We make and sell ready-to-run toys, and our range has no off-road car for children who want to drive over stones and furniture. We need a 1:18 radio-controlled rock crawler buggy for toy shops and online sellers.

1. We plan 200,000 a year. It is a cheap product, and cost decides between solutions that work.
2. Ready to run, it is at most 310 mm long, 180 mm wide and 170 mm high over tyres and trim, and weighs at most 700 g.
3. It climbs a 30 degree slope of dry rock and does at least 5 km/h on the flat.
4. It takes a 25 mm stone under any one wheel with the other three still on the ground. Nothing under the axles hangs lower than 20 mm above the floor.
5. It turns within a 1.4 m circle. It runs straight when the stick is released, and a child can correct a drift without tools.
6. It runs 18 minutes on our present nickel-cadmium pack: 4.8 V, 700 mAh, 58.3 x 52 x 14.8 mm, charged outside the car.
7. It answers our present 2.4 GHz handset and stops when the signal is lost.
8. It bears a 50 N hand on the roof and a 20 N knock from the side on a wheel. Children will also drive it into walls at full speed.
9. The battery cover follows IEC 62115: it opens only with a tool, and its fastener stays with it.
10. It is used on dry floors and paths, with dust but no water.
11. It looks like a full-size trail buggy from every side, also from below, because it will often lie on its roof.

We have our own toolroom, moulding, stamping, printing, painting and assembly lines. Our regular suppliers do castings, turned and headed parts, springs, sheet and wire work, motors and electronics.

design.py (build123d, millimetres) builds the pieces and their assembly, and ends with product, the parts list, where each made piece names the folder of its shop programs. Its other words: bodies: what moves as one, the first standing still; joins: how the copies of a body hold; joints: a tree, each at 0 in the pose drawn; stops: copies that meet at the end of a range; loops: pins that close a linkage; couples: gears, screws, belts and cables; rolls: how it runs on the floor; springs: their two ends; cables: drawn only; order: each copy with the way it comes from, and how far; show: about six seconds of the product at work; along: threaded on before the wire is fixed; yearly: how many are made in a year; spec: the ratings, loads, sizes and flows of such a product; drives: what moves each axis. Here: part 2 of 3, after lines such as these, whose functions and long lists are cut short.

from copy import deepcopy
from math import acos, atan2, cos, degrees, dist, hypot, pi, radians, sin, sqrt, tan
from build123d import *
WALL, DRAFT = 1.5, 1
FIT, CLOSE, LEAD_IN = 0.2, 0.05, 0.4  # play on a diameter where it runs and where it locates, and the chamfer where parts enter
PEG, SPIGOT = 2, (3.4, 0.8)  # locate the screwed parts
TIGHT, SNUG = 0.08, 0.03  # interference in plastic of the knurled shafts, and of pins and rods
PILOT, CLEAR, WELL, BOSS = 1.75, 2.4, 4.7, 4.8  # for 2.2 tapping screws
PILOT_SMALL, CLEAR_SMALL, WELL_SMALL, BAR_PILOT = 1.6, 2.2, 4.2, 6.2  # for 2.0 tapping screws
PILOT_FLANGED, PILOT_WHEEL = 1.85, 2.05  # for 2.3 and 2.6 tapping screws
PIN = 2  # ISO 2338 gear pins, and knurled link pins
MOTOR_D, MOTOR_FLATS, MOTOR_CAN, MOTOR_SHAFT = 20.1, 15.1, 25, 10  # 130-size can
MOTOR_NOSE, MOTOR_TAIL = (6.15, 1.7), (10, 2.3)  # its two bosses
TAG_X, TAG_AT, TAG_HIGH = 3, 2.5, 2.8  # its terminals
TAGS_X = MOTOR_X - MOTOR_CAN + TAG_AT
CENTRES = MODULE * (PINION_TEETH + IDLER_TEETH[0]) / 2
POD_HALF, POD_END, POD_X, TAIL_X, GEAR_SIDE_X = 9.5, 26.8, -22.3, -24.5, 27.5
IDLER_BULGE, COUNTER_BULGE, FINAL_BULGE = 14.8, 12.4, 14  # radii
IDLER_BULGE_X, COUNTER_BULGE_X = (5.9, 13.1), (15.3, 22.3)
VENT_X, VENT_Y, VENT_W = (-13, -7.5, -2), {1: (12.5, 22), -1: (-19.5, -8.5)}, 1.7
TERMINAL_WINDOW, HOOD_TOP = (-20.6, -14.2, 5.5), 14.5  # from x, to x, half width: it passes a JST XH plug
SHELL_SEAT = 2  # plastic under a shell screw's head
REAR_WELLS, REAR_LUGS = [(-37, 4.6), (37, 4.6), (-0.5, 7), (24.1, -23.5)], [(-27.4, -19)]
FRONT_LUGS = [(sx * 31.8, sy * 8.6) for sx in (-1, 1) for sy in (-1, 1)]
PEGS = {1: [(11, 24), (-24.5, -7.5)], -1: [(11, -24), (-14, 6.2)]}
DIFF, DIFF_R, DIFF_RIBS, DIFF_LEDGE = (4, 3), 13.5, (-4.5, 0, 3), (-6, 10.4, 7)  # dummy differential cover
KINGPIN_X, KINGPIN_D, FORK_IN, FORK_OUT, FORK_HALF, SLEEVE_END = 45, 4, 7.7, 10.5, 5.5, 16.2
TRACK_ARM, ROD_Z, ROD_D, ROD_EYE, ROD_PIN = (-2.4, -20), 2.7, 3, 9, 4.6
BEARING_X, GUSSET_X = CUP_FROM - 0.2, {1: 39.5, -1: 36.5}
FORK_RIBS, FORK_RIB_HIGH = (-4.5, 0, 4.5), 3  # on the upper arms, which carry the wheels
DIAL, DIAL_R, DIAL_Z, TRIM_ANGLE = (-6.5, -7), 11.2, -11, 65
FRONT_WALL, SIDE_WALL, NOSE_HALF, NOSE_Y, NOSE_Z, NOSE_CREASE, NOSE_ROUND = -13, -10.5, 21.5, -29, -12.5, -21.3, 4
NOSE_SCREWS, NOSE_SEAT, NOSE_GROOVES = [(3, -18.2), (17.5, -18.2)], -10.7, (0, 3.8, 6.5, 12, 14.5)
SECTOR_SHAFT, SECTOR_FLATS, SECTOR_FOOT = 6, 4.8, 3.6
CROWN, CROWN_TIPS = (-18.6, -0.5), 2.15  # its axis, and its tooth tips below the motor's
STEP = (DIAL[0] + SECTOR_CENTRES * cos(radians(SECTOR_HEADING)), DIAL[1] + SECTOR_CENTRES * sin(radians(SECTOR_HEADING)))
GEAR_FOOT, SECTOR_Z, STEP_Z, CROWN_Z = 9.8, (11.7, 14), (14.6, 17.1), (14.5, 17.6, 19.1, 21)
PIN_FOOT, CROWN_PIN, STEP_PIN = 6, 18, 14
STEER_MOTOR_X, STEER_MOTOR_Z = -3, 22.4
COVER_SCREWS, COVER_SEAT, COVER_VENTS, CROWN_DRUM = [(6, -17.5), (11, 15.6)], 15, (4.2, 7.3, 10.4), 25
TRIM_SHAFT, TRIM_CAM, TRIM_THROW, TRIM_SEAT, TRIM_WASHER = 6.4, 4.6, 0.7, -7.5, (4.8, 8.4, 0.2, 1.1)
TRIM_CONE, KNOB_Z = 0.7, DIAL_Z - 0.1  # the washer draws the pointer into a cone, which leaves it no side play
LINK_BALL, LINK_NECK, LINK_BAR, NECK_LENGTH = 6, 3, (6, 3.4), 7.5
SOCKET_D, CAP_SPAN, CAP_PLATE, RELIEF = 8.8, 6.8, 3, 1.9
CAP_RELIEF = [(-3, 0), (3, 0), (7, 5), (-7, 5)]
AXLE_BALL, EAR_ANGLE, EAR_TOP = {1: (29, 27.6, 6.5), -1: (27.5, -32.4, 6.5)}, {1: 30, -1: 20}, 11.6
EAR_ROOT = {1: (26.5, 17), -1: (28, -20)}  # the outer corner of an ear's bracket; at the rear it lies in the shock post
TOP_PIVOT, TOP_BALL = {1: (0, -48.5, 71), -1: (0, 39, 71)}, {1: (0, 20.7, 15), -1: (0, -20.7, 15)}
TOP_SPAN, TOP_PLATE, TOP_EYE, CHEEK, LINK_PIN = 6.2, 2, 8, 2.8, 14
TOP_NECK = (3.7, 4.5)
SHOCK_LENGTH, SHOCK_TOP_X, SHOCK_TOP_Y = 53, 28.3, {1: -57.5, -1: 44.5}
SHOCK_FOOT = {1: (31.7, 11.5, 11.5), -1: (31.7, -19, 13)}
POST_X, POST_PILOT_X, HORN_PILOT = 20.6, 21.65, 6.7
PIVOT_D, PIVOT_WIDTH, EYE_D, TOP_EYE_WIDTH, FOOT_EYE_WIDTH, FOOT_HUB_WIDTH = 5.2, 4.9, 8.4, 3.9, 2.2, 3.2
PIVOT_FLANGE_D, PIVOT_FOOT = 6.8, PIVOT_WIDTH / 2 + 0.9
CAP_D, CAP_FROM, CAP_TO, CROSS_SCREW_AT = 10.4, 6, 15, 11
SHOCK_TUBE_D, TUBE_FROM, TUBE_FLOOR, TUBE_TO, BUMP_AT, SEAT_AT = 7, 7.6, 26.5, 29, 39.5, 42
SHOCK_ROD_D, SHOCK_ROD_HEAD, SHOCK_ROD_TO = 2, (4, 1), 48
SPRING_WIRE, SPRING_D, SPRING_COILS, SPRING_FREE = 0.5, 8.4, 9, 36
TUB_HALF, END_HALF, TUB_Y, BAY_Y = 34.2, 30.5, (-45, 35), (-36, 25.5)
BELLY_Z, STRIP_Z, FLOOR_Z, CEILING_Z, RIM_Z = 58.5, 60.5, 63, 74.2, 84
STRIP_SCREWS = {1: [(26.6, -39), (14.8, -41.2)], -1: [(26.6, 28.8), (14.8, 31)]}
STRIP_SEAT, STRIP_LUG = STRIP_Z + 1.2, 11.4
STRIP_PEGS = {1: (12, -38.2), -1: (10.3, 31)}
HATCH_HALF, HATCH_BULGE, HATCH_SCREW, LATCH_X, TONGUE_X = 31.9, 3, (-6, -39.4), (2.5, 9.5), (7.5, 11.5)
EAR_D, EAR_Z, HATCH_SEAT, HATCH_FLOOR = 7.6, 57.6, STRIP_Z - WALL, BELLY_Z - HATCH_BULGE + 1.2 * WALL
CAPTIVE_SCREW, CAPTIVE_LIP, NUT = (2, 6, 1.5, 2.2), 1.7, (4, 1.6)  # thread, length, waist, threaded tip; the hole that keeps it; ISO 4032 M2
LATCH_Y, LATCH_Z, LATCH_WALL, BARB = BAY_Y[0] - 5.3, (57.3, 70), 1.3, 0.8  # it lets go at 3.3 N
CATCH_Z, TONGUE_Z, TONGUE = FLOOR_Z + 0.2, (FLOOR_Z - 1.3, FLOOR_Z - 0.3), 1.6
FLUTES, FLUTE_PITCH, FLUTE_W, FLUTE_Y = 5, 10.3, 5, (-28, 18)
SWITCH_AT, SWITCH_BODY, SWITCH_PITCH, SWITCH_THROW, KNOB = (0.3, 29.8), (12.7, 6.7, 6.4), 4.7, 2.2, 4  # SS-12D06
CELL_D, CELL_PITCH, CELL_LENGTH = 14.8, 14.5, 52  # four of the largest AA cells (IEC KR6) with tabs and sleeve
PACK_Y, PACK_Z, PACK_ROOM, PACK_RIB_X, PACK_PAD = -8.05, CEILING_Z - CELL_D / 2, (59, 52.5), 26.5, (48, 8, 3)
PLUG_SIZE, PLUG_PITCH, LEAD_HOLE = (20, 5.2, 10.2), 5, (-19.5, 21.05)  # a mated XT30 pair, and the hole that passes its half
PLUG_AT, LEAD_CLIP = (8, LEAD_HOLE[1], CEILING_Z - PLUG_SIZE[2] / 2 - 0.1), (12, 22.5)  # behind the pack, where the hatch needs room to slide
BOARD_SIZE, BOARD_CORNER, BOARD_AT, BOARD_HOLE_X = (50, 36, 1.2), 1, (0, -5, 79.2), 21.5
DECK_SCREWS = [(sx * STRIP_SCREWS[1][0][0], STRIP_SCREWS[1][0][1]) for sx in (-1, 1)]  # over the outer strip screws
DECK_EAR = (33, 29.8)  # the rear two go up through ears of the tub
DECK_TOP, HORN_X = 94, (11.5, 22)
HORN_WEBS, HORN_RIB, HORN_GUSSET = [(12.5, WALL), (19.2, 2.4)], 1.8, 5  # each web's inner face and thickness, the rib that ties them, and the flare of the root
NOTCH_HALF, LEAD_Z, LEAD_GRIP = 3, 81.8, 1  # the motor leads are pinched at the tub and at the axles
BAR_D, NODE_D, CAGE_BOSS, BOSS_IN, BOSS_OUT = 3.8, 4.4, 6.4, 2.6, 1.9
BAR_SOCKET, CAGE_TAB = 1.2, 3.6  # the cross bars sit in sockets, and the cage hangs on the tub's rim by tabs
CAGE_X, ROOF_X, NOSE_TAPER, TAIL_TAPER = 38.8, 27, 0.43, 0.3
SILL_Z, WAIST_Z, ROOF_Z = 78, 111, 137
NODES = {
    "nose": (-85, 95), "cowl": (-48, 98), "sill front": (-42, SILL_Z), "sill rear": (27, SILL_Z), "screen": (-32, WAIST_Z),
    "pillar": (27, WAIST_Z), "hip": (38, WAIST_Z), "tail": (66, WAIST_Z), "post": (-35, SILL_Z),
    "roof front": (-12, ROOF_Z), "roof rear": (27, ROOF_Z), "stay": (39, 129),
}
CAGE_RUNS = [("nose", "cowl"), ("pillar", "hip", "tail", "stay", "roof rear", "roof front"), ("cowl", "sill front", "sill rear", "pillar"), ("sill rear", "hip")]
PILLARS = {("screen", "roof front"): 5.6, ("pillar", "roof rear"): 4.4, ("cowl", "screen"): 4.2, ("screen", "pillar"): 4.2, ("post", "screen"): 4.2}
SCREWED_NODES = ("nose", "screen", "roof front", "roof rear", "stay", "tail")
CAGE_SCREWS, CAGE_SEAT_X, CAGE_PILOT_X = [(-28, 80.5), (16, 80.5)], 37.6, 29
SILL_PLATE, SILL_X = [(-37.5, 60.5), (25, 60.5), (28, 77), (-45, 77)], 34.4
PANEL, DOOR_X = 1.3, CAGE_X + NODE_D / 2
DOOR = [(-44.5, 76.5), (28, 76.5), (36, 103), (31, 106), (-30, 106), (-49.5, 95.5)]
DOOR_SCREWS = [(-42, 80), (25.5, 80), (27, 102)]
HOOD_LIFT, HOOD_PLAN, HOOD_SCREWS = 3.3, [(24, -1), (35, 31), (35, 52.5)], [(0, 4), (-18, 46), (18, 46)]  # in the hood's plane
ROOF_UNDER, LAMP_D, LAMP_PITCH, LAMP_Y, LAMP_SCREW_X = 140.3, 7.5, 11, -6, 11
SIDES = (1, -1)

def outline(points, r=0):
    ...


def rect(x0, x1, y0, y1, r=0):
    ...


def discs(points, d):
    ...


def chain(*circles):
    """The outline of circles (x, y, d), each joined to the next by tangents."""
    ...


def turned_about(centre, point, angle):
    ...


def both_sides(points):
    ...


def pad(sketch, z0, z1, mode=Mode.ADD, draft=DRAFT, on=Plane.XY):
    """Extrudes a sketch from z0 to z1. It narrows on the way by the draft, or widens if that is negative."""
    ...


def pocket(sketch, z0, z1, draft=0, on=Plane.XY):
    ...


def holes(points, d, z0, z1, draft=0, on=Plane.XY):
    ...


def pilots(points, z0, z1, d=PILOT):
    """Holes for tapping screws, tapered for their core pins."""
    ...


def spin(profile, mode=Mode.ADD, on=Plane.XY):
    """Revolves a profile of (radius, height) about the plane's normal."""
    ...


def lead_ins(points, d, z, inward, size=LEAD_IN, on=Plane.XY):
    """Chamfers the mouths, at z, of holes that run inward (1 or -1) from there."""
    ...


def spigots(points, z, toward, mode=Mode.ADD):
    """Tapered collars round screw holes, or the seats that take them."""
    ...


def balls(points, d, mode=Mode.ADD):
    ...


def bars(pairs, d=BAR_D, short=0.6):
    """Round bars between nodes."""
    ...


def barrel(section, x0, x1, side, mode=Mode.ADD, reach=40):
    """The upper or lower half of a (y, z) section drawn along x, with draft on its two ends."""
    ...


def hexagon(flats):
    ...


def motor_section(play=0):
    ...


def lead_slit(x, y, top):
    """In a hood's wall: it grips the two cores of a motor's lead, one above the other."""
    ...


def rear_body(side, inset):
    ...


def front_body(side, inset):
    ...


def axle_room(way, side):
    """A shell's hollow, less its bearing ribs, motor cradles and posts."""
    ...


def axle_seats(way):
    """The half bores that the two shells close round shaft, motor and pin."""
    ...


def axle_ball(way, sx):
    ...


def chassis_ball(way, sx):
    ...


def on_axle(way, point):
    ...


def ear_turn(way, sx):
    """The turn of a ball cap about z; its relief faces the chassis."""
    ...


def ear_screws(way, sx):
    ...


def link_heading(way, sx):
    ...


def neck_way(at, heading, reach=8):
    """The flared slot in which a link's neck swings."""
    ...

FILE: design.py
def cap_outline(span):
    return chain((-span, 0, 5.6), (0, 0, SOCKET_D), (span, 0, 5.6))


def ear_bracket(way, sx):
    (x0, y0), (x1, y1) = sorted(ear_screws(way, sx), key=lambda p: abs(p[0]))
    return outline([(x0, y0), (x1, y1), (sx * EAR_ROOT[way][0], EAR_ROOT[way][1]), (sx * 18, way * 20), (sx * 18, way * 26)])


def suspension_mounts(way):
    """An upper shell's link ears, shock bosses and top socket."""
    z, (shock_x, shock_y, shock_z) = AXLE_BALL[way][2], SHOCK_FOOT[way]
    right = COUNTER_BULGE_X[1] if way > 0 else GEAR_SIDE_X
    pad(rect(COUNTER_BULGE_X[0], right, *sorted((way * 20, way * (CENTRES + COUNTER_BULGE)))), 0, z + 2.8)
    for sx in SIDES:
        with Locations(Pos(*axle_ball(way, sx)[:2]) * Rot(0, 0, ear_turn(way, sx))):
            pad(cap_outline(CAP_SPAN), z, z + 2.8)
            spin([(0, z), (SOCKET_D / 2 - 0.1, z), (SOCKET_D / 2 - 0.2, z + 3), (2.4, z + 4.5), (0, z + 4.5)])
        pad(ear_bracket(way, sx), z, z + 2.8, draft=0)
        pad(discs(ear_screws(way, sx), BOSS), z, EAR_TOP)
        spigots(ear_screws(way, sx), z, -1)
        post = chain((shock_y, shock_z, 4.6), (shock_y, -1, 5))
        barrel(post, *sorted((sx * POST_X, sx * (shock_x - PIVOT_FOOT + shock_z * tan(radians(DRAFT))))), 1)
    with Locations(TOP_BALL[way][:2]):
        pad(cap_outline(TOP_SPAN), TOP_BALL[way][2], POD_HALF - 3, draft=-DRAFT)
        spigots(both_sides([(TOP_SPAN, 0)]), TOP_BALL[way][2], 1)


def suspension_seats(way):
    z, (shock_x, *shock) = AXLE_BALL[way][2], SHOCK_FOOT[way]
    balls([axle_ball(way, 1), axle_ball(way, -1), TOP_BALL[way]], LINK_BALL + FIT, Mode.SUBTRACT)
    for sx in SIDES:
        pocket(neck_way(axle_ball(way, sx), link_heading(way, sx)), z, EAR_TOP, -DRAFT)
        pilots(ear_screws(way, sx), z - SPIGOT[1], EAR_TOP)
        holes([shock], PILOT_FLANGED, sx * shock_x, sx * POST_PILOT_X, on=Plane.YZ)
    _, y, top = TOP_BALL[way]
    pocket(neck_way((0, y), way * 90), top, top - RELIEF - 0.6)
    pilots(both_sides([(TOP_SPAN, y)]), top + SPIGOT[1], top - 5.3)


def pegs(way, side):
    if side > 0:
        pad(discs(PEGS[way], PEG), 0, -2, draft=3)
    else:
        holes(PEGS[way], PEG + 0.1, 0, -5, 0.5)
        lead_ins(PEGS[way], PEG + 0.1, 0, -1, 0.3)


def vents(way):
    for x in VENT_X:
        pocket(chain((x, VENT_Y[way][0] + VENT_W / 2, VENT_W), (x, VENT_Y[way][1] - VENT_W / 2, VENT_W)), -MOTOR_FLATS / 2, -POD_HALF - 1)


def diff_ribs(side):
    for x in DIFF_RIBS:
        r = sqrt(DIFF_R**2 - x**2) + 0.6
        with BuildPart() as rib:
            barrel(discs([(DIFF[1], 0)], 2 * r), DIFF[0] + x - 0.7, DIFF[0] + x + 0.7, side)
            pad(rect(-20, 30, 11.8, 30), 0, side * 9.2, Mode.INTERSECT, 0)
        add(rib.part)


def make_rear_lower_shell():
    with BuildPart() as shell:
        add(rear_body(-1, 0))
        diff_ribs(-1)
        pad(chain((*REAR_LUGS[0], 5.8), (TAIL_X + 1, REAR_LUGS[0][1], 5.8)), 0, -SHELL_SEAT, draft=0)
        add(axle_room(-1, -1), mode=Mode.SUBTRACT)
        add(axle_seats(-1), mode=Mode.SUBTRACT)
        holes(REAR_WELLS, WELL, -SHELL_SEAT, -17, -0.5)
        holes(REAR_WELLS + REAR_LUGS, CLEAR, 0, -SHELL_SEAT)
        vents(-1)
        pegs(-1, -1)
    return shell.part


def terminal_hood(inset):
    x0, x1, half = TERMINAL_WINDOW
    with BuildPart() as hood:
        pad(rect(x0 - WALL + inset, x1 + WALL - inset, -CENTRES - half - WALL + inset, -CENTRES + half + WALL - inset, 2.2 - inset), POD_HALF - 2 - inset, HOOD_TOP - inset)
    return hood.part


def rear_lead_slit():
    return lead_slit(TAGS_X, -CENTRES - TERMINAL_WINDOW[2] - 0.3, HOOD_TOP)


def make_rear_upper_shell():
    x0, x1, _ = TERMINAL_WINDOW
    with BuildPart() as shell:
        add(rear_body(1, 0))
        diff_ribs(1)
        suspension_mounts(-1)
        add(terminal_hood(0))
        pad(discs(REAR_WELLS[:2] + REAR_LUGS, BOSS + 0.4), 0, 6.6)
        add(axle_room(-1, 1), mode=Mode.SUBTRACT)
        add(terminal_hood(WALL), mode=Mode.SUBTRACT)
        add(axle_seats(-1), mode=Mode.SUBTRACT)
        suspension_seats(-1)
        pilots(REAR_WELLS + REAR_LUGS, 0, 5.2)
        pocket(rect(x0 + 0.2, x1 - 0.2, -CENTRES - 4.4, -CENTRES + 4.4, 0.5), 12, 15)  # passes the motor's plug
        add(rear_lead_slit(), mode=Mode.SUBTRACT)
        pegs(-1, 1)
    return shell.part


def fork_window(sx, side):
    """The room for a knuckle, seen from the front."""
    return outline([(sx * BEARING_X, 0), (sx * 60, 0), (sx * 60, side * FORK_IN), (sx * GUSSET_X[side], side * FORK_IN)])


def front_lug(x, y, grow=0):
    return chain((x, y, 5.2 + grow), (x * 0.97, y * 0.62, 3 + grow))


def fork_ribs():
    top = FORK_OUT + FORK_RIB_HIGH
    with BuildPart() as ribs:
        for sx in SIDES:
            for y in FORK_RIBS:
                pad(rect(*sorted((sx * (GEAR_SIDE_X - 1), sx * (KINGPIN_X - (0.5 if y else 2.8)))), y - 0.75, y + 0.75), FORK_OUT - 0.1, top)
            pocket(outline([(sx * (GUSSET_X[1] - 2), top), (sx * KINGPIN_X, top), (sx * KINGPIN_X, FORK_OUT + 0.4)]), -FORK_HALF, FORK_HALF, on=Plane.XZ)
    add(ribs.part)


def kingpin_forks(side):
    """The flat arms that carry the kingpins, with their gussets, the shaft's outer bearings and the screw lugs."""
    for sx in SIDES:
        with BuildPart() as fork:
            pad(chain((sx * (GEAR_SIDE_X - 2), 0, 2 * FORK_HALF), (sx * (KINGPIN_X - 1), 0, 2 * FORK_HALF)), 0, side * FORK_OUT, draft=0.6)
            pocket(fork_window(sx, side), -9, 9, on=Plane.XZ)
            pocket(rect(*sorted((sx * BEARING_X, sx * 40)), -4, 4), 0, side * FORK_IN, 0.6)
        add(fork.part)
    for x, y in FRONT_LUGS:
        pad(front_lug(x, y), 0, SHELL_SEAT if side > 0 else -6.1)


def fork_holes(side):
    holes(both_sides([(KINGPIN_X, 0)]), KINGPIN_D + FIT, side * FORK_IN, side * FORK_OUT)
    lead_ins(both_sides([(KINGPIN_X, 0)]), KINGPIN_D + FIT, side * FORK_IN, side)
    for sx in SIDES:
        pocket(rect(*sorted((sx * (GEAR_SIDE_X - 0.2), sx * (BEARING_X - 1.6))), -4, 4), 0, side * FORK_IN, 0.6)


def fork_flutes():
    """Two pockets under each lower arm; the right arm runs out on the housing in three ribs."""
    for y in (-2.2, 2.2):
        for sx in SIDES:
            pocket(rect(*sorted((sx * 28.5, sx * 39.5)), y - 1.5, y + 1.5, 0.5), -FORK_OUT, 0.8 - FORK_OUT)
        pocket(chain((2.6 - GEAR_SIDE_X, y, 3), (-20.4, y, 3.2)), -FORK_OUT, -POD_HALF)
    pocket(outline([(1 - GEAR_SIDE_X, -FORK_OUT), (-19.5, -FORK_OUT), (-19.5, -POD_HALF - 0.1)]), -FORK_HALF, FORK_HALF, on=Plane.XZ)


def make_front_lower_shell():
    with BuildPart() as shell:
        add(front_body(-1, 0))
        kingpin_forks(-1)
        for x, y in NOSE_SCREWS:
            pad(discs([(x, y)], BOSS + 0.2), 0, NOSE_SEAT + WALL)
            pad(rect(x - 0.8, x + 0.8, y, FRONT_WALL + 0.8), 0, NOSE_SEAT + 4)
        pad(discs([(DIAL[0], DIAL[1] + DIAL_R + 0.8)], 1.6), -POD_HALF + 0.5, -POD_HALF - 0.8)  # index pip
        pad(discs([turned_about(DIAL, (sx * 1.99, -8.5), sx * TRIM_ANGLE) for sx in SIDES], 2), DIAL_Z, DIAL_Z - 1.2)  # trim stops
        add(axle_room(1, -1), mode=Mode.SUBTRACT)
        add(axle_seats(1), mode=Mode.SUBTRACT)
        fork_holes(-1)
        fork_flutes()
        holes([DIAL], TRIM_SHAFT + FIT, DIAL_Z, DIAL_Z + WALL)
        lead_ins([DIAL], TRIM_SHAFT + FIT, DIAL_Z, 1, TRIM_CONE)
        pilots(FRONT_LUGS, 0, -5.1)
        pilots(NOSE_SCREWS, NOSE_SEAT + WALL, 0)
        vents(1)
        pegs(1, -1)
    return shell.part


def tie_rod_notches():
    with BuildPart() as notches:
        for sx in SIDES:
            pad(rect(*sorted((sx * (NOSE_HALF - 3), sx * (NOSE_HALF + 1))), -22.2, -15.1), 0, ROD_Z + 2.1, draft=3)
    return notches.part


def step_tray():
    """The floor under the step gear, clear of the shell screw beside it."""
    with BuildSketch() as tray:
        add(discs([STEP], CROWN_DRUM))
        add(front_lug(*FRONT_LUGS[0], 0.4), mode=Mode.SUBTRACT)
    return tray.sketch


def tray_walls():
    """Under the tray the housing's walls lean outward, as the core forms them."""
    with BuildPart() as walls:
        for x, y in ((-NOSE_HALF, NOSE_Y), (TAIL_X, FRONT_WALL), (-GEAR_SIDE_X, SIDE_WALL)):
            pad(rect(x, 0, y, 0), 0, POD_HALF - WALL, draft=-0.6)
        pad(step_tray(), 0, POD_HALF - WALL, Mode.INTERSECT, 0)
    add(walls.part)


def make_front_upper_shell():
    x0, x1, half = TERMINAL_WINDOW
    with BuildPart() as shell:
        add(front_body(1, 0))
        kingpin_forks(1)
        fork_ribs()
        pad(step_tray(), POD_HALF - WALL, POD_HALF, draft=0)
        tray_walls()
        for at in (CROWN, STEP):
            holes([at], CROWN_DRUM + 0.2, POD_HALF, FORK_OUT + FORK_RIB_HIGH, -DRAFT)  # seat of the steering cover
        suspension_mounts(1)
        pad(discs([DIAL], SECTOR_SHAFT + 2 * WALL), POD_HALF, SECTOR_Z[0] - 0.15)
        pad(discs([CROWN, STEP], 4), POD_HALF, GEAR_FOOT - 0.03)
        pad(discs(COVER_SCREWS, BOSS + 0.2), POD_HALF - 1, COVER_SEAT)
        pad(rect(2.3, 3.8, CROWN[1] - 6, CROWN[1] + 6), POD_HALF, STEER_MOTOR_Z - MOTOR_FLATS / 2)  # motor saddle
        add(axle_room(1, 1), mode=Mode.SUBTRACT)
        add(axle_seats(1), mode=Mode.SUBTRACT)
        add(tie_rod_notches(), mode=Mode.SUBTRACT)
        suspension_seats(1)
        fork_holes(1)
        pocket(rect(x0, x1, CENTRES - half, CENTRES + half, 0.7), POD_HALF - 2, POD_HALF)
        holes([DIAL], SECTOR_SHAFT + FIT, POD_HALF - WALL, SECTOR_Z[0])
        holes([CROWN, STEP], PIN - SNUG, GEAR_FOOT, PIN_FOOT)
        lead_ins([CROWN, STEP], PIN - SNUG, GEAR_FOOT, -1, 0.3)
        lead_ins([DIAL], SECTOR_SHAFT + FIT, SECTOR_Z[0] - 0.15, -1, 0.3)
        holes(FRONT_LUGS, CLEAR, 0, SHELL_SEAT)
        pilots(COVER_SCREWS, COVER_SEAT, COVER_SEAT - 5.4)
        pegs(1, 1)
    return shell.part


def nose_body(inset):
    """Open toward the housing, and closed by a low wall where it stands proud of it."""
    back, sill = FRONT_WALL - 0.2, 1 - POD_HALF
    wall = [(back + inset, 0), (back + inset, sill)] + [(back - inset, sill)] * bool(inset) + [(back - 0.3 - inset, NOSE_Z + inset)]
    with BuildPart() as body:
        barrel(outline(wall + [(NOSE_CREASE + inset / 2, NOSE_Z + inset), (NOSE_Y + 0.1 + inset, -3.5 + inset / 3), (NOSE_Y + inset, 0)]), inset - NOSE_HALF, NOSE_HALF - inset, -1)
        fillet(body.edges().group_by(Axis.Z)[0].sort_by(Axis.X)[0], NOSE_ROUND - inset)
    return body.part


def make_nose_cover():
    with BuildPart() as room:
        add(nose_body(WALL))
        holes(NOSE_SCREWS, WELL + 2.2, NOSE_Z, NOSE_SEAT + WALL, DRAFT)
    with BuildPart() as cover:
        add(nose_body(0))
        add(room.part, mode=Mode.SUBTRACT)
        holes([DIAL], 2 * DIAL_R + 0.8, 0, NOSE_Z - 1)
        holes([(0, 0)], 2 * IDLER_BULGE + 0.4, IDLER_BULGE_X[0] - 0.2, NOSE_HALF + 1, on=Plane.YZ)
        groove = outline([(NOSE_CREASE + 0.2, NOSE_Z - 0.3), (NOSE_CREASE + 0.2, NOSE_Z + 0.5), (NOSE_Y + 0.3, -3), (NOSE_Y - 1, -3), (NOSE_Y - 1, NOSE_Z - 0.3)])
        for x in sorted({sx * x for x in NOSE_GROOVES for sx in SIDES}):
            pocket(groove, x - 0.55, x + 0.55, on=Plane.YZ)
        holes(NOSE_SCREWS, WELL - 0.2, NOSE_Z, NOSE_SEAT)
        holes(NOSE_SCREWS, CLEAR, NOSE_SEAT, NOSE_SEAT + WALL)
    return cover.part


# Links and their caps


def link_bar(start, end, places, wide=LINK_BAR[1]):
    """A flat bar along x, with bevelled edges and a hole at each of the places."""
    tall = LINK_BAR[0]
    with BuildPart() as bar:
        for side in SIDES:
            pad(outline([(start, -1.7), (start + 2, -tall / 2), (end - 2, -tall / 2), (end, -1.7), (end, 1.7), (end - 2, tall / 2), (start + 2, tall / 2), (start, 1.7)]), 0, side * wide / 2, draft=8)
        holes([(x, 0) for x in places], 2.6, -wide, wide)
    add(bar.part)


def link_ball(x, toward, neck=LINK_NECK, root=LINK_NECK):
    """A ball on a neck that grows to the diameter root in the bar."""
    balls([(x, 0, 0)], LINK_BALL)
    near, far = x + toward * 2, x + toward * (NECK_LENGTH + 2)
    spin([(0, near), (neck / 2, near), (root / 2, far), (0, far)], on=Plane.YZ)
    holes([(x, 0)], 1.8, -LINK_BALL, LINK_BALL)


def lower_link(way):
    length = dist(chassis_ball(way, 1), on_axle(way, axle_ball(way, 1)))
    with BuildPart() as link:
        link_bar(NECK_LENGTH, length - NECK_LENGTH, [length / 2 + k * (length - 2 * NECK_LENGTH) / 4 for k in (-1, 0, 1)])
        link_ball(0, 1)
        link_ball(length, -1)
    return link.part


def upper_link(way):
    """It takes the axle's side load in bending, so it widens toward its pin."""
    length = dist(TOP_PIVOT[way], on_axle(way, TOP_BALL[way]))
    run = length - 16.5
    gaps = round(run / 5.5)
    with BuildPart() as link:
        link_bar(1.5, length - NECK_LENGTH, [4.8 + k * run / gaps for k in range(gaps + 1)], TOP_EYE - 0.4)
        pad(outline([(0, -TOP_EYE / 2), (length, -2.1), (length, 2.1), (0, TOP_EYE / 2)]), -5, 5, Mode.INTERSECT, 0, Plane.XZ)
        for side in SIDES:
            pad(discs([(0, 0)], 5.6), 0, side * TOP_EYE / 2)
        link_ball(length, -1, *TOP_NECK)
        holes([(0, 0)], PIN + 0.1, -TOP_EYE, TOP_EYE)
        for side in SIDES:
            lead_ins([(0, 0)], PIN + 0.1, side * TOP_EYE / 2, -side)
    return link.part


def make_front_lower_link():
    return lower_link(1)


def make_rear_lower_link():
    return lower_link(-1)


def make_front_upper_link():
    return upper_link(1)


def make_rear_upper_link():
    return upper_link(-1)


def make_ball_cap():
    """Hangs below the ball's centre; the link leaves toward +y."""
    with BuildPart() as cap:
        pad(cap_outline(CAP_SPAN), 0, -CAP_PLATE)
        spin([(0, -1), (4, -1), (3.6, -CAP_PLATE), (2.2, -4.4), (0, -4.4)])
        balls([(0, 0, 0)], LINK_BALL + FIT, Mode.SUBTRACT)
        pocket(outline(CAP_RELIEF), 0, -RELIEF)
        holes(both_sides([(CAP_SPAN, 0)]), CLEAR, 0, -CAP_PLATE)
        spigots(both_sides([(CAP_SPAN, 0)]), 0, -1, Mode.SUBTRACT)
    return cap.part


def make_top_cap():
    """Stands above the ball's centre; the link leaves toward +y."""
    with BuildPart() as cap:
        pad(cap_outline(TOP_SPAN), 0, TOP_PLATE)
        spin([(0, 1), (4.1, 1), (3.8, 2.8), (2.2, 4.4), (0, 4.4)])
        balls([(0, 0, 0)], LINK_BALL + FIT, Mode.SUBTRACT)
        pocket(neck_way((0, 0), 90), 0, 5, -DRAFT)
        holes(both_sides([(TOP_SPAN, 0)]), CLEAR, 0, TOP_PLATE)
        spigots(both_sides([(TOP_SPAN, 0)]), 0, 1, Mode.SUBTRACT)
    return cap.part


# Shocks, down z from the upper eye; the eyes lie along x


def shock_top(way, sx):
    foot = on_axle(way, SHOCK_FOOT[way])
    rise = sqrt(SHOCK_LENGTH**2 - (foot.X - SHOCK_TOP_X) ** 2 - (foot.Y - SHOCK_TOP_Y[way]) ** 2)
    return Vector(sx * SHOCK_TOP_X, SHOCK_TOP_Y[way], foot.Z + rise)


def shock_foot(way, sx):
    return on_axle(way, (sx * SHOCK_FOOT[way][0], *SHOCK_FOOT[way][1:]))


def shock_eye(z, toward, width):
    for sx in SIDES:
        pad(chain((0, z, EYE_D), (0, z + toward * 4.5, 4.6)), 0, sx * width / 2, on=Plane.YZ)


def eye_seat(z):
    holes([(0, z)], PIVOT_D + 0.1, -PIVOT_WIDTH / 2, PIVOT_WIDTH / 2, on=Plane.YZ)


def make_shock_cap():
    r = CAP_D / 2
    with BuildPart() as cap:
        spin([(0, -CAP_FROM), (r - 1, -CAP_FROM), (r, -CAP_FROM - 1), (r, -CAP_FROM - 2), (r - 0.3, -CAP_FROM - 2.4), (r - 0.3, -CAP_TO), (0, -CAP_TO)])
        shock_eye(0, -1, TOP_EYE_WIDTH)
        pad(discs([(0, -CROSS_SCREW_AT)], 4.4), 0.1 - r, r - 0.1, draft=0, on=Plane.YZ)
        eye_seat(0)
        holes([(0, 0)], SHOCK_TUBE_D + 0.36, -CAP_TO, -TUBE_FROM, 0.5)
        holes([(0, -CROSS_SCREW_AT)], CLEAR_SMALL, 0, r, on=Plane.YZ)
        holes([(0, -CROSS_SCREW_AT)], PILOT_SMALL, 0, -r, on=Plane.YZ)
    return cap.part


def make_shock_tube():
    r = SHOCK_TUBE_D / 2
    with BuildPart() as tube:
        spin([(2.3, -TUBE_FROM), (r - 0.3, -TUBE_FROM), (r, -TUBE_FROM - 0.3), (r - 0.2, 0.4 - TUBE_TO), (r - 0.6, -TUBE_TO), (0, -TUBE_TO), (0, -TUBE_FLOOR), (2.12, -TUBE_FLOOR)])
        holes([(0, 0)], SHOCK_ROD_D + 0.12, -TUBE_TO, -TUBE_FLOOR)
        holes([(0, -CROSS_SCREW_AT)], PILOT_SMALL, -r, r, on=Plane.YZ)
    return tube.part


def shock_rod_profile():
    r, (head, high) = SHOCK_ROD_D / 2, SHOCK_ROD_HEAD
    return [(0, -SHOCK_ROD_TO), (r - 0.25, -SHOCK_ROD_TO), (r, 0.4 - SHOCK_ROD_TO), (r, -TUBE_FLOOR), (head / 2, -TUBE_FLOOR), (head / 2, high - TUBE_FLOOR - 0.25), (head / 2 - 0.25, high - TUBE_FLOOR), (0, high - TUBE_FLOOR)]


def make_shock_rod():
    with BuildPart() as rod:
        spin(shock_rod_profile())
    return rod.part


def make_shock_foot():
    with BuildPart() as foot:
        spin([(0, -BUMP_AT), (2.1, -BUMP_AT), (2.2, -SEAT_AT), (4.4, -SEAT_AT), (4.4, 0.8 - SEAT_AT), (5.2, 0.8 - SEAT_AT), (5.2, -SEAT_AT - 0.9), (2.3, -SEAT_AT - 1.8), (2.1, -SHOCK_ROD_TO - 0.4), (0, -SHOCK_ROD_TO - 0.4)])
        shock_eye(-SHOCK_LENGTH, 1, FOOT_EYE_WIDTH)
        for sx in SIDES:
            pad(discs([(0, -SHOCK_LENGTH)], EYE_D - 0.6), sx * FOOT_EYE_WIDTH / 2, sx * FOOT_HUB_WIDTH / 2, draft=61, on=Plane.YZ)
        eye_seat(-SHOCK_LENGTH)
        holes([(0, 0)], SHOCK_ROD_D - SNUG, -BUMP_AT, -SHOCK_ROD_TO)
        lead_ins([(0, 0)], SHOCK_ROD_D - SNUG, -BUMP_AT, -1, 0.3)
    return foot.part


def make_shock_spring():
    with BuildPart() as spring:
        spin([(SPRING_D / 2 - SPRING_WIRE, 0), (SPRING_D / 2, 0), (SPRING_D / 2, SEAT_AT - CAP_TO), (SPRING_D / 2 - SPRING_WIRE, SEAT_AT - CAP_TO)])
    return spring.part


def make_pivot_ball():
    with BuildPart() as ball:
        balls([(0, 0, 0)], PIVOT_D)
        pad(discs([(0, 0)], 4), -PIVOT_WIDTH / 2, PIVOT_WIDTH / 2, draft=0)
        pad(discs([(0, 0)], PIVOT_FLANGE_D), -PIVOT_WIDTH / 2, -PIVOT_FOOT, draft=0)
        holes([(0, 0)], CLEAR, -PIVOT_WIDTH, PIVOT_WIDTH)
    return ball.part


# Chassis


def tub_plan(inset):
    (front, rear), (bay_front, bay_rear) = TUB_Y, BAY_Y
    half = [(END_HALF - 2.5 - inset / 2, front + inset), (END_HALF - inset, front + 2.5 + inset / 2), (END_HALF - inset, bay_front - 0.6 + inset), (TUB_HALF - inset, bay_front - 0.6 + inset),
            (TUB_HALF - inset, bay_rear + 0.6 - inset), (END_HALF - inset, bay_rear + 0.6 - inset), (END_HALF - inset, rear - 2.5 - inset / 2), (END_HALF - 2.5 - inset / 2, rear - inset)]
    return outline(half + [(-x, y) for x, y in half[::-1]], 0.8)


def tub_body(inset, floor):
    with BuildPart() as body:
        for z in (RIM_Z, floor):
            with BuildSketch(Plane.XY.offset(z)):
                add(tub_plan(inset + (RIM_Z - z) * tan(radians(DRAFT))))
        loft(ruled=True)
    return body.part


def switch_pocket(grow):
    """Open at the top: the switch drops onto the rear strip with its lead, and the deck holds it down."""
    (x, y), (long, wide, high) = SWITCH_AT, SWITCH_BODY
    with BuildPart() as well:
        pad(rect(x - long / 2 - 0.1 - grow, x + long / 2 + 0.1 + grow, y - wide / 2 - 0.1 - grow, y + wide / 2 + 0.05 + grow), FLOOR_Z, FLOOR_Z + high, draft=DRAFT if grow else -DRAFT)
    return well.part


def deck_ear(sx):
    x, y = DECK_EAR
    return chain((sx * x, y, 5.4), (sx * (x - 2.4), y - 2.6, 5.4))


def pack_ribs():
    """They centre the pack, and their ends are ramps that lead it in."""
    side, rear = PACK_ROOM[0] / 2, PACK_Y + PACK_ROOM[1] / 2
    with BuildPart() as ribs:
        for sx in SIDES:
            for y in (-18, 14):
                pad(rect(*sorted((sx * side, sx * (HATCH_HALF + 0.6))), y - 0.6, y + 0.6), CEILING_Z + 0.2, FLOOR_Z, draft=0.5)
            pad(rect(sx * PACK_RIB_X - 0.6, sx * PACK_RIB_X + 0.6, rear, BAY_Y[1] - 1), CEILING_Z + 0.2, FLOOR_Z, draft=0.5)
            pocket(outline([(sx * side, FLOOR_Z), (sx * (side + 1.8), FLOOR_Z), (sx * side, FLOOR_Z + 3)]), -20, 20, on=Plane.XZ)
        pocket(outline([(rear, FLOOR_Z), (rear + 1.8, FLOOR_Z), (rear, FLOOR_Z + 3)]), -side, side, on=Plane.YZ)
    add(ribs.part)


def wire_notches():
    with BuildPart() as notches:
        for y in TUB_Y:
            pad(rect(-NOTCH_HALF, NOTCH_HALF, y - 3, y + 3), RIM_Z, LEAD_Z - LEAD_GRIP / 2, draft=3)
    return notches.part


def tub_room():
    """The tub's upper hollow, round the battery bay, sockets and bosses."""
    floor = FLOOR_Z + WALL
    with BuildPart() as room:
        add(tub_body(WALL, floor))
        pocket(rect(-TUB_HALF, TUB_HALF, BAY_Y[0] - 0.2, BAY_Y[1] + 0.2), floor, CEILING_Z + WALL, DRAFT)
        add(switch_pocket(1.3), mode=Mode.SUBTRACT)
        balls([chassis_ball(way, sx) for way in SIDES for sx in SIDES], SOCKET_D + 0.2, Mode.SUBTRACT)
        holes(both_sides([STRIP_SCREWS[way][1] for way in SIDES]), BOSS + 0.2, floor, FLOOR_Z + 7.3, DRAFT)
        for x, y in both_sides(STRIP_SCREWS[-1][:1]):
            pocket(chain((x, y, BOSS + 0.6), (x * 1.25, y, 1.8)), floor, FLOOR_Z + 7.3, DRAFT)
        pocket(rect(HATCH_SCREW[0] - 3.4, HATCH_SCREW[0] + 3.4, TUB_Y[0], BAY_Y[0] + 0.5), floor, FLOOR_Z + 3.8, DRAFT)  # over the nut
        for s in SIDES:
            pocket(rect(LEAD_CLIP[0] - 2, LEAD_CLIP[0] + 2, *sorted(LEAD_CLIP[1] + s * k for k in (0.5, 1.9))), CEILING_Z, CEILING_Z + WALL + 3.6, DRAFT)  # grips the battery lead
        holes(both_sides([(BOARD_HOLE_X, BOARD_AT[1])]), 4.6, CEILING_Z, BOARD_AT[2], DRAFT)
        holes(both_sides([(BOARD_HOLE_X + 1.5, BOARD_AT[1] + s * 15.5) for s in SIDES]), 2.4, CEILING_Z, BOARD_AT[2], DRAFT)
        for x, y in DECK_SCREWS:
            pocket(chain((x, y, BOSS + 0.6), (x * 1.25, y, 1.8)), floor, RIM_Z, DRAFT)
        for y, z in CAGE_SCREWS:
            for sx in SIDES:
                pocket(rect(*sorted((sx * 28, sx * 35)), y - 2.2, y + 2.2), CEILING_Z, z + 2.2, DRAFT)
    return room.part

def make_chassis_tub():
    with BuildPart() as tub:
        add(tub_body(0, FLOOR_Z))
        for sx in SIDES:
            pad(deck_ear(sx), RIM_Z, RIM_Z - WALL, draft=0)
            rail = TUB_HALF - (RIM_Z - FLOOR_Z) * tan(radians(DRAFT))
            pad(rect(*sorted((sx * (HATCH_HALF + 0.15), sx * rail)), BAY_Y[0] + 0.7, BAY_Y[1] - 0.7), FLOOR_Z, BELLY_Z)
            for way in SIDES:
                _, y, z = TOP_PIVOT[way]
                x0, x1, wall = TOP_EYE / 2, TOP_EYE / 2 + CHEEK + 0.2, TUB_Y[way < 0] + way
                pad(rect(*sorted((sx * x0, sx * x1)), *sorted((wall, y - way * 3.3)), 0.8), RIM_Z, z - 3, draft=0.5)
        add(tub_room(), mode=Mode.SUBTRACT)
        pocket(rect(-HATCH_HALF - 0.2, HATCH_HALF + 0.2, BAY_Y[0] + WALL, BAY_Y[1] - WALL), FLOOR_Z, CEILING_Z, DRAFT)
        pack_ribs()
        for sx in SIDES:
            pad(rect(*sorted(PLUG_AT[0] + sx * (PLUG_SIZE[0] / 2 + k) for k in (0.15, 1.15)), PLUG_AT[1] - 2, BAY_Y[1] - 1), CEILING_Z + 0.2, CEILING_Z - 1.5, draft=0)  # plug ribs
        add(switch_pocket(0), mode=Mode.SUBTRACT)
        add(wire_notches(), mode=Mode.SUBTRACT)
        pocket(rect(LATCH_X[0] - 0.3, LATCH_X[1] + 0.3, LATCH_Y - BARB - 0.5, BAY_Y[0] - 0.2), FLOOR_Z, FLOOR_Z + WALL)
        for way in SIDES:
            for sx in SIDES:
                balls([chassis_ball(way, sx)], LINK_BALL + FIT, Mode.SUBTRACT)
                pocket(neck_way(chassis_ball(way, sx), link_heading(way, sx) + 180), FLOOR_Z, FLOOR_Z + RELIEF)
            holes([TOP_PIVOT[way][1:]], PIN - SNUG, -LINK_PIN, LINK_PIN, on=Plane.YZ)
            lead_ins([TOP_PIVOT[way][1:]], PIN - SNUG, LINK_PIN / 2, -1, 0.5, Plane.YZ)
            holes(both_sides([STRIP_PEGS[way]]), PEG + 0.1, FLOOR_Z, FLOOR_Z + WALL)
        pilots(both_sides(STRIP_SCREWS[1] + STRIP_SCREWS[-1]), FLOOR_Z, FLOOR_Z + 6.1)
        with Locations(HATCH_SCREW):
            pocket(hexagon(NUT[0] + 0.1), FLOOR_Z, FLOOR_Z + NUT[1] + 0.1)
        holes([HATCH_SCREW], CLEAR, FLOOR_Z, FLOOR_Z + 2.7)
        holes(both_sides([DECK_EAR]), CLEAR, RIM_Z - WALL, RIM_Z)
        pilots(both_sides([(BOARD_HOLE_X, BOARD_AT[1])]), BOARD_AT[2], CEILING_Z, PILOT_SMALL)
        pilots(DECK_SCREWS, RIM_Z, RIM_Z - 10)
        with Locations(LEAD_HOLE):
            pocket(rect(-PLUG_SIZE[2] / 2 - 0.4, PLUG_SIZE[2] / 2 + 0.4, -PLUG_SIZE[1] / 2 - 0.4, PLUG_SIZE[1] / 2 + 0.1, 0.4), CEILING_Z, CEILING_Z + WALL)
        for sx in SIDES:
            holes(CAGE_SCREWS, PILOT, sx * 35, sx * CAGE_PILOT_X, on=Plane.YZ)
    return tub.part


def strip_plate(way):
    """A link strip: the lower halves of two sockets."""
    inner, outer = BAY_Y[way < 0] - way * 0.15, TUB_Y[way < 0] + way * 0.4
    half = [(END_HALF - 0.4, inner), (END_HALF - 0.4, outer + way * 2.3), (END_HALF - 2.7, outer)]
    pad(outline(half + [(-x, y) for x, y in half[::-1]], 0.8), FLOOR_Z, STRIP_Z)
    centres = [chassis_ball(way, sx) for sx in SIDES]
    with BuildSketch(mode=Mode.PRIVATE) as lugs:
        add(discs([(x, y - way * 0.8) for x, y, _ in centres], STRIP_LUG))
        add(rect(-END_HALF, END_HALF, *sorted((outer + way, outer - way * 5))), mode=Mode.INTERSECT)
    pad(lugs.sketch, FLOOR_Z, STRIP_Z)
    pad(discs(both_sides([STRIP_PEGS[way]]), PEG), FLOOR_Z, FLOOR_Z + WALL, draft=6)
    with Locations(*centres):
        spin([(0, -1), (3.7, -1), (3.6, -2.2), (3, -3.2), (1.7, -4.1), (1, -4.3), (0, -4.3)])
    balls(centres, LINK_BALL + FIT, Mode.SUBTRACT)
    for sx in SIDES:
        pocket(neck_way(chassis_ball(way, sx), link_heading(way, sx) + 180), FLOOR_Z, BELLY_Z - 1, -DRAFT)
    holes(both_sides(STRIP_SCREWS[way]), CLEAR, FLOOR_Z, STRIP_Z)
    holes(both_sides(STRIP_SCREWS[way]), WELL - 0.3, STRIP_Z, STRIP_SEAT)


def make_front_strip():
    with BuildPart() as strip:
        strip_plate(1)
        holes([HATCH_SCREW], CLEAR, FLOOR_Z, STRIP_Z)
        slot = [(BAY_Y[0], STRIP_Z), (BAY_Y[0], FLOOR_Z), (LATCH_Y - 0.03, FLOOR_Z), (LATCH_Y - 0.03, STRIP_Z + 1), (LATCH_Y - 1, STRIP_Z)]
        pocket(outline(slot), LATCH_X[0] - 0.3, LATCH_X[1] + 0.3, on=Plane.YZ)
    return strip.part


def tongue_pockets():
    with BuildSketch() as pockets:
        with Locations(*both_sides([(sum(TONGUE_X) / 2, BAY_Y[1] + TONGUE / 2)])):
            Rectangle(TONGUE_X[1] - TONGUE_X[0] + 0.6, TONGUE + 0.2)
    return pockets.sketch


def make_rear_strip():
    (x, y), half = SWITCH_AT, (KNOB + SWITCH_THROW) / 2 + 0.4
    with BuildPart() as strip:
        strip_plate(-1)
        pocket(rect(x - half, x + half, y - KNOB / 2 - 0.3, y + KNOB / 2 + 0.3), FLOOR_Z, STRIP_Z)
        pocket(tongue_pockets(), FLOOR_Z, TONGUE_Z[0] - 0.05)
    return strip.part


def hatch_body(inset):
    front, rear, half = BAY_Y[0] + 0.15 + inset, BAY_Y[1] - 0.15 - inset, HATCH_HALF - inset
    with BuildPart() as body:
        pad(rect(-half, half, front, rear), BELLY_Z + inset * 0.8, FLOOR_Z - 0.1 + inset)
        with BuildSketch(Plane.XY.offset(BELLY_Z + inset * 0.8)):
            add(rect(-half, half, front, rear))
        with BuildSketch(Plane.XY.offset(BELLY_Z - HATCH_BULGE + inset * 1.2)):
            add(rect(-24.5, 24.5, front + 1.6, rear - 2))
        loft(ruled=True)
    return body.part


def latch_section():
    """A U spring: a finger presses its free leg toward the hatch, and the barb leaves the front strip."""
    root, leg, (tab, top), t = BAY_Y[0] - 0.45, LATCH_Y, LATCH_Z, LATCH_WALL
    outside = [(root + 1, BELLY_Z), (root + 1, BELLY_Z + WALL), (root, BELLY_Z + WALL), (root - 0.3, top), (leg + 1.6, top), (leg + 0.6, top - 1), (leg + 0.2, CATCH_Z + 3), (leg - BARB, CATCH_Z + 0.4), (leg - BARB, CATCH_Z), (leg, CATCH_Z), (leg + 0.08, tab)]
    inside = [(leg + t, tab), (leg + t + 0.1, CATCH_Z), (leg + t + 0.55, top - t - 0.3), (leg + t + 0.85, top - t), (root - t - 0.3, top - t), (root - t, BELLY_Z)]
    return outline(outside + inside)


def hatch_ear():
    return chain((*HATCH_SCREW, EAR_D), (HATCH_SCREW[0], BAY_Y[0] + 1, EAR_D))


def make_battery_hatch():
    with BuildPart() as hatch:
        add(hatch_body(0))
        pad(hatch_ear(), STRIP_Z, EAR_Z, draft=0)
        pad(latch_section(), *LATCH_X, draft=0, on=Plane.YZ)
        for sx in SIDES:
            pad(rect(*sorted((sx * TONGUE_X[0], sx * TONGUE_X[1])), BAY_Y[1] - 1, BAY_Y[1] + TONGUE), *TONGUE_Z, draft=0)
        add(hatch_body(WALL), mode=Mode.SUBTRACT)
        pad(rect(PLUG_AT[0] - 0.7, PLUG_AT[0] + 0.7, PLUG_AT[1] + 1.2, BAY_Y[1] - 1.7), BELLY_Z - 1.5, PLUG_AT[2] - PLUG_SIZE[2] / 2 - 0.1, draft=0.5)  # plug rib
        for k in range(FLUTES):
            at = (k - (FLUTES - 1) / 2) * FLUTE_PITCH
            pocket(chain((at, FLUTE_Y[0] + FLUTE_W / 2, FLUTE_W), (at, FLUTE_Y[1] - FLUTE_W / 2, FLUTE_W)), BELLY_Z - HATCH_BULGE, BELLY_Z - HATCH_BULGE + 0.7, 35)
        holes([HATCH_SCREW], WELL - 0.3, EAR_Z, HATCH_SEAT)
        holes([HATCH_SCREW], CAPTIVE_LIP, HATCH_SEAT, STRIP_Z)
    return hatch.part


def deck_hump(inset):
    with BuildPart() as hump:
        pad(rect(inset - 26.5, 26.5 - inset, BAY_Y[0] + inset, BAY_Y[1] + 2 - inset, 5 - inset), RIM_Z, DECK_TOP - inset, draft=10)
    return hump.part


def make_deck():
    """Covers the board, and carries the four shocks on horns."""
    with BuildPart() as deck:
        pad(tub_plan(0), RIM_Z, RIM_Z + WALL, draft=0)
        add(deck_hump(0))
        for sx in SIDES:
            pad(deck_ear(sx), RIM_Z, RIM_Z + WALL, draft=0)
            pad(discs([(sx * DECK_EAR[0], DECK_EAR[1])], BOSS), RIM_Z + WALL, RIM_Z + 5.6)
            pad(rect(*sorted(sx * (TUB_HALF - WALL - k) for k in (0.1, 1.6)), -12, 0), RIM_Z, RIM_Z - WALL, draft=10)  # lips inside the tub's rim
            for y, _ in CAGE_SCREWS:
                pocket(rect(*sorted((sx * (TUB_HALF - WALL - 0.1), sx * (TUB_HALF + 1))), y - CAGE_TAB / 2, y + CAGE_TAB / 2), RIM_Z, RIM_Z + WALL, -20)
        x, y = SWITCH_AT[0] + SWITCH_PITCH / 2, SWITCH_AT[1]
        pad(rect(x - 0.75, x + 0.75, y - 2.2, y + 2.2), RIM_Z, FLOOR_Z + SWITCH_BODY[2] + CLOSE, draft=0.5)  # holds the switch down
        for way in SIDES:
            _, y, z = shock_top(way, 1)
            wall, seat = TUB_Y[way < 0], SHOCK_TOP_X - PIVOT_FOOT
            root = wall + way * 6
            pad(rect(0.2 - NOTCH_HALF, NOTCH_HALF - 0.2, *sorted((wall + way * 0.2, wall + way * WALL))), RIM_Z, LEAD_Z + LEAD_GRIP / 2, draft=3)
            pad(rect(HORN_X[0] - 3, HORN_X[0] + 3, *sorted(wall + way * (WALL + k) for k in (0.1, 1.6))), RIM_Z, RIM_Z - WALL, draft=10)
            for sx in SIDES:
                pad(rect(*sorted((sx * HORN_X[0], sx * HORN_X[1])), *sorted((root, y - way * 5)), 2.5), RIM_Z, RIM_Z + WALL, draft=0)
                pad(outline([(sx * HORN_X[1], wall), (sx * (HORN_X[1] + HORN_GUSSET), wall), (sx * HORN_X[1], y + way * 3)]), RIM_Z, RIM_Z + WALL, draft=0)
                for x, thick in HORN_WEBS:
                    web = outline([(root + way * 6, RIM_Z + 1), (y - way * 2.6, RIM_Z + 1), (y - way * 2.1, z), (y + way * 1.5, z + 1.4), (root + way * 6, DECK_TOP - 0.5)])
                    lean = (z - RIM_Z) * tan(radians(DRAFT))
                    with Locations((0, 0, RIM_Z)):
                        barrel(web.moved(Pos(0, -RIM_Z)), *sorted((sx * (x - lean), sx * (x + thick + lean))), 1, reach=70)
                pad(rect(*sorted((sx * (HORN_X[1] - 4.8), sx * HORN_X[1])), y - 2.8, y + 2.8), RIM_Z + 1, z + 3.8)
                pad(rect(*sorted(sx * (x + thick / 2) for x, thick in HORN_WEBS), y - HORN_RIB / 2, y + HORN_RIB / 2), RIM_Z + 1, z)
                pad(chain((y, z + 1.1, 4.7), (y, z - 1.1, 4.7)), sx * (HORN_X[1] - 1), sx * seat, on=Plane.YZ)
                holes([(y, z)], PILOT_FLANGED, sx * seat, sx * (seat - HORN_PILOT), on=Plane.YZ)
        add(deck_hump(WALL), mode=Mode.SUBTRACT)
        holes(DECK_SCREWS, CLEAR, RIM_Z, RIM_Z + WALL)
        pilots(both_sides([DECK_EAR]), RIM_Z, RIM_Z + 5.6)
    return deck.part


# Cage and panels


def cage_x(y, z):
    """How far out the cage's side stands: it leans in above the waist and tapers to nose and tail."""
    lean = (CAGE_X - ROOF_X) * max(z - WAIST_Z, 0) / (ROOF_Z - WAIST_Z)
    return CAGE_X - lean - NOSE_TAPER * max(NODES["cowl"][0] - y, 0) - TAIL_TAPER * max(y - NODES["pillar"][0], 0)


def node(name):
    return Vector(cage_x(*NODES[name]), *NODES[name])


def cage_bars():
    return [(node(a), node(b)) for run in CAGE_RUNS for a, b in zip(run, run[1:])]


def cage_wells():
    with BuildPart() as wells:
        for name in SCREWED_NODES:
            pad(discs([NODES[name]], WELL_SMALL), node(name).X, node(name).X + 5, draft=-DRAFT, on=Plane.YZ)
        pad(discs(CAGE_SCREWS, WELL - 0.2), CAGE_SEAT_X, DOOR_X, draft=-DRAFT, on=Plane.YZ)
    return wells.part


def cage_side(sx):
    low, high = SILL_PLATE[0][1], SILL_PLATE[2][1]
    sill = lambda a, b: outline([(SILL_X + a, low), (SILL_X + b, low), (CAGE_X - 0.9 + b, high), (CAGE_X - 0.9 + a, high)])
    with BuildPart() as cage:
        for y, z in CAGE_SCREWS:
            pad(rect(y - CAGE_TAB / 2, y + CAGE_TAB / 2, z + 2.5, RIM_Z + 2), CAGE_X, TUB_HALF - WALL + 0.1, on=Plane.YZ)
            pocket(rect(y - CAGE_TAB, y + CAGE_TAB, z, RIM_Z), TUB_HALF - WALL, TUB_HALF + 0.1, on=Plane.YZ)
        balls([node(name) for name in NODES if name not in SCREWED_NODES], NODE_D)
        for name in SCREWED_NODES:
            for reach in (BOSS_OUT + 0.4, -BOSS_IN - BAR_SOCKET):
                pad(discs([NODES[name]], CAGE_BOSS), node(name).X, node(name).X + reach, on=Plane.YZ)
        bars(cage_bars())
        balls([node("pillar")], PILLARS["pillar", "roof rear"] + 0.6)
        for (a, b), d in PILLARS.items():
            bars([(node(a), node(b))], d)
        with BuildPart():
            pad(sill(0, 1.9), -60, 60, draft=0, on=Plane.XZ)
            pad(outline(SILL_PLATE, 1), 30, 45, Mode.INTERSECT, 0, Plane.YZ)
            with BuildPart(mode=Mode.SUBTRACT):
                pad(sill(1.4, 3), -60, 60, draft=0, on=Plane.XZ)
                pad(outline([(y + (2.5 if y < 0 else -2.5), z + (2.5 if z < 70 else -2.5)) for y, z in SILL_PLATE], 1), 30, 45, Mode.INTERSECT, 0, Plane.YZ)
        for points, d, inner in ((CAGE_SCREWS, 7, TUB_HALF - 0.04), (DOOR_SCREWS, 4.6, CAGE_X - 2.8)):
            for reach in (DOOR_X, inner):
                pad(discs(points, d), CAGE_X, reach, on=Plane.YZ)
        add(cage_wells(), mode=Mode.SUBTRACT)
        for name in SCREWED_NODES:
            y, z = NODES[name]
            socket = chain((y, z, NODE_D + 0.1), (y, z + 4, NODE_D + 0.3)) if z == ROOF_Z else discs([(y, z)], NODE_D + 0.1)
            pocket(socket, node(name).X - BOSS_IN, node(name).X - BOSS_IN - 3, -2, Plane.YZ)
        holes([NODES[name] for name in SCREWED_NODES], CLEAR_SMALL, 15, 45, on=Plane.YZ)
        holes(CAGE_SCREWS, CLEAR, 30, 45, on=Plane.YZ)
        holes(DOOR_SCREWS, PILOT_SMALL, 30, 45, on=Plane.YZ)
        if sx < 0:
            mirror(about=Plane.YZ, mode=Mode.REPLACE)
    return cage.part


def make_left_cage():
    return cage_side(1)


def make_right_cage():
    return cage_side(-1)


def cross_plane(first, last):
    """The plane of a frame between two nodes of both sides, and the distance between these."""
    a, b = Vector(0, *NODES[first]), Vector(0, *NODES[last])
    return Plane(a, x_dir=(1, 0, 0), z_dir=Vector(1, 0, 0).cross(b - a)), (b - a).length


def cross_bars(first, last):
    """Two cross bars, with a pilot hole in each end. Gives their half lengths."""
    halves = [node(name).X - BOSS_IN for name in (first, last)]
    for half, y in zip(halves, (0, cross_plane(first, last)[1])):
        end = [(0, half), (NODE_D / 2 - LEAD_IN, half), (NODE_D / 2, half - LEAD_IN)]
        spin(end + [(r, -x) for r, x in end[::-1]], on=Plane.YZ.shift_origin((0, y, 0)))
        for sx in SIDES:
            holes([(y, 0)], PILOT_SMALL, sx * half, sx * (half - BAR_PILOT), on=Plane.YZ)
    return halves


def make_hood_frame():
    length = cross_plane("nose", "screen")[1]
    fork = (*HOOD_SCREWS[0], 0)
    with BuildPart() as frame:
        cross_bars("nose", "screen")
        for reach in (HOOD_LIFT, -3):
            pad(discs(HOOD_SCREWS, BOSS), 0, reach)
        for x, y in HOOD_SCREWS[1:]:
            bars([(fork, (x, y, 0)), ((x, y, 0), (x * 1.25, length, 0))], 3.8)
        holes(HOOD_SCREWS, PILOT_SMALL, HOOD_LIFT, -2)
    return frame.part


def make_tail_frame():
    length = cross_plane("stay", "tail")[1]
    with BuildPart() as frame:
        top, bottom = cross_bars("stay", "tail")
        balls([(0, length / 2, 0)], NODE_D)
        bars([((0, length / 2, 0), (sx * (half - 9), y, 0)) for sx in SIDES for half, y in ((top, 0), (bottom, length))], 3.4)
    return frame.part


def make_hood_panel():
    with BuildPart() as hood:
        pad(outline(HOOD_PLAN + [(-x, y) for x, y in HOOD_PLAN[::-1]], 2), HOOD_LIFT, HOOD_LIFT + PANEL, draft=0)
        for sx in SIDES:
            pad(chain((sx * 7, 11, 3), (sx * 10, 46, 5)), HOOD_LIFT + PANEL, HOOD_LIFT + PANEL + 0.6, draft=35)
        holes(HOOD_SCREWS, CLEAR_SMALL, HOOD_LIFT, HOOD_LIFT + PANEL)
    return hood.part


def make_roof():
    front, rear = NODES["roof front"][0], NODES["roof rear"][0]
    half, top = ROOF_X - BOSS_IN, ROOF_UNDER + PANEL
    with BuildPart() as roof:
        pad(rect(-ROOF_X - 1, ROOF_X + 1, front - 6, rear + 5, 4), ROOF_UNDER, top, draft=5)
        for x in (-14, 0, 14):
            pad(chain((x, front + 15, 4), (x, rear - 1, 4)), top, top + 0.6, draft=35)
        for sx in SIDES:
            pad(rect(*sorted(sx * (half - BAR_SOCKET - k) for k in (0.3, 1.3)), front, rear), ROOF_UNDER, ROOF_Z)  # edge ribs
        for y in (front, rear):
            pad(rect(-half + 1, half - 1, y - 0.7, y + 0.7), ROOF_UNDER, ROOF_Z - 1)
            for sx in SIDES:
                with Locations((0, y, ROOF_UNDER)):
                    barrel(chain((0, 1, 4.4), (0, ROOF_Z - ROOF_UNDER, 4.2)), *sorted((sx * (half + 0.02), sx * (half - 7.3))), -1)
                holes([(y, ROOF_Z)], PILOT_SMALL, sx * half, sx * (half - BAR_PILOT), on=Plane.YZ)
        holes(both_sides([(LAMP_SCREW_X, LAMP_Y)]), CLEAR_SMALL, ROOF_UNDER, top)
    return roof.part


def make_light_bar():
    """Four dummy lamps that face +z, on a strip whose foot is at y = 0."""
    lamps = [((k - 1.5) * LAMP_PITCH, LAMP_D / 2 + 0.8) for k in range(4)]
    with BuildPart() as bar:
        for reach in (2.1, -2.1):
            pad(rect(-1.5 * LAMP_PITCH, 1.5 * LAMP_PITCH, 0, 2), 0, reach, draft=0)
            pad(rect(-LAMP_SCREW_X - 2.2, 2.2 - LAMP_SCREW_X, 0, 6.2), 0, reach, draft=0)
            pad(rect(LAMP_SCREW_X - 2.2, LAMP_SCREW_X + 2.2, 0, 6.2), 0, reach, draft=0)
        with Locations(*lamps):
            spin([(0, -3), (2, -2.8), (3.4, -1.6), (LAMP_D / 2, 0), (LAMP_D / 2 - 0.1, 3.4), (0, 3.4)])
            spin([(0, -1.2), (1.6, -0.8), (2.5, 1.2), (2.7, 3.4), (0, 3.4)], Mode.SUBTRACT)
        holes(both_sides([(LAMP_SCREW_X, 0)]), PILOT_SMALL, 0, -5.3, on=Plane.XZ)
    return bar.part


def door(sx):
    with BuildPart() as panel:
        pad(outline(DOOR, 1.5), DOOR_X, DOOR_X + PANEL, draft=3, on=Plane.YZ)
        holes(DOOR_SCREWS, CLEAR_SMALL, DOOR_X, DOOR_X + PANEL, on=Plane.YZ)
        if sx < 0:
            mirror(about=Plane.YZ, mode=Mode.REPLACE)
    return panel.part


def make_left_door():
    return door(1)


def make_right_door():
    return door(-1)


def make_receiver_board():
    long, wide, thick = BOARD_SIZE
    with BuildPart() as board:
        pad(rect(-long / 2, long / 2, -wide / 2, wide / 2, BOARD_CORNER), 0, thick, draft=0)
        holes(both_sides([(BOARD_HOLE_X, 0)]), CLEAR_SMALL, 0, thick)
    return board.part


# Bought parts


def make_motor_can():
    """130-size motor along z from its front face; the terminals stand on +y."""
    flat = MOTOR_FLATS / 2
    with BuildPart() as can:
        pad(motor_section(), -MOTOR_CAN, 0, draft=0)
        pad(discs([(0, 0)], MOTOR_NOSE[0]), 0, MOTOR_NOSE[1], draft=0)
        pad(discs([(0, 0)], MOTOR_TAIL[0]), -MOTOR_CAN, -MOTOR_CAN - MOTOR_TAIL[1], draft=0)
        pad(rect(-4.25, 4.25, flat - 1, flat + 1.4), -MOTOR_CAN, 4.8 - MOTOR_CAN, draft=0)
        for sx in SIDES:
            pad(rect(sx * TAG_X - 0.2, sx * TAG_X + 0.2, flat, flat + TAG_HIGH), TAG_AT - 1 - MOTOR_CAN, TAG_AT + 1 - MOTOR_CAN, draft=0)
        holes([(0, 0)], 2.06, 1 - MOTOR_CAN, MOTOR_NOSE[1])
    return can.part


def make_motor_shaft():
    with BuildPart() as shaft:
        spin([(0, 1.1 - MOTOR_CAN), (1, 1.1 - MOTOR_CAN), (1, MOTOR_SHAFT - 0.3), (0.7, MOTOR_SHAFT), (0, MOTOR_SHAFT)])
    return shaft.part


def make_switch_body():
    long, wide, high = SWITCH_BODY
    with BuildPart() as body:
        pad(rect(-long / 2, long / 2, -wide / 2, wide / 2), 0, high, draft=0)
        pocket(rect(-3 - SWITCH_THROW / 2, 3 + SWITCH_THROW / 2, -1.6, 1.6), 0.5, 3)
        pocket(rect(-1.5 - SWITCH_THROW / 2, 1.5 + SWITCH_THROW / 2, -1.1, 1.1), 0, 1)
        for x in (-SWITCH_PITCH, 0, SWITCH_PITCH):
            pad(rect(x - 0.65, x + 0.65, -0.3, 0.3), high, high + 4, draft=0)
    return body.part


def make_switch_slider():
    with BuildPart() as slider:
        pad(rect(-3, 3, -1.55, 1.55), 0.55, 2.95, draft=0)
        pad(rect(-1.5, 1.5, -1.05, 1.05), 1, -0.1, draft=0)
        pad(rect(-KNOB / 2 + 0.05, KNOB / 2 - 0.05, -KNOB / 2, KNOB / 2, 0.5), -0.1, -6.2, draft=2)
    return slider.part


def make_battery_pack():
    with BuildPart() as pack:
        with BuildSketch(Plane.XZ):
            with GridLocations(CELL_PITCH, 1, 4, 1):
                Circle(CELL_D / 2)
            Rectangle(3 * CELL_PITCH, CELL_D - 2)
        extrude(amount=CELL_LENGTH / 2, both=True)
    return pack.part
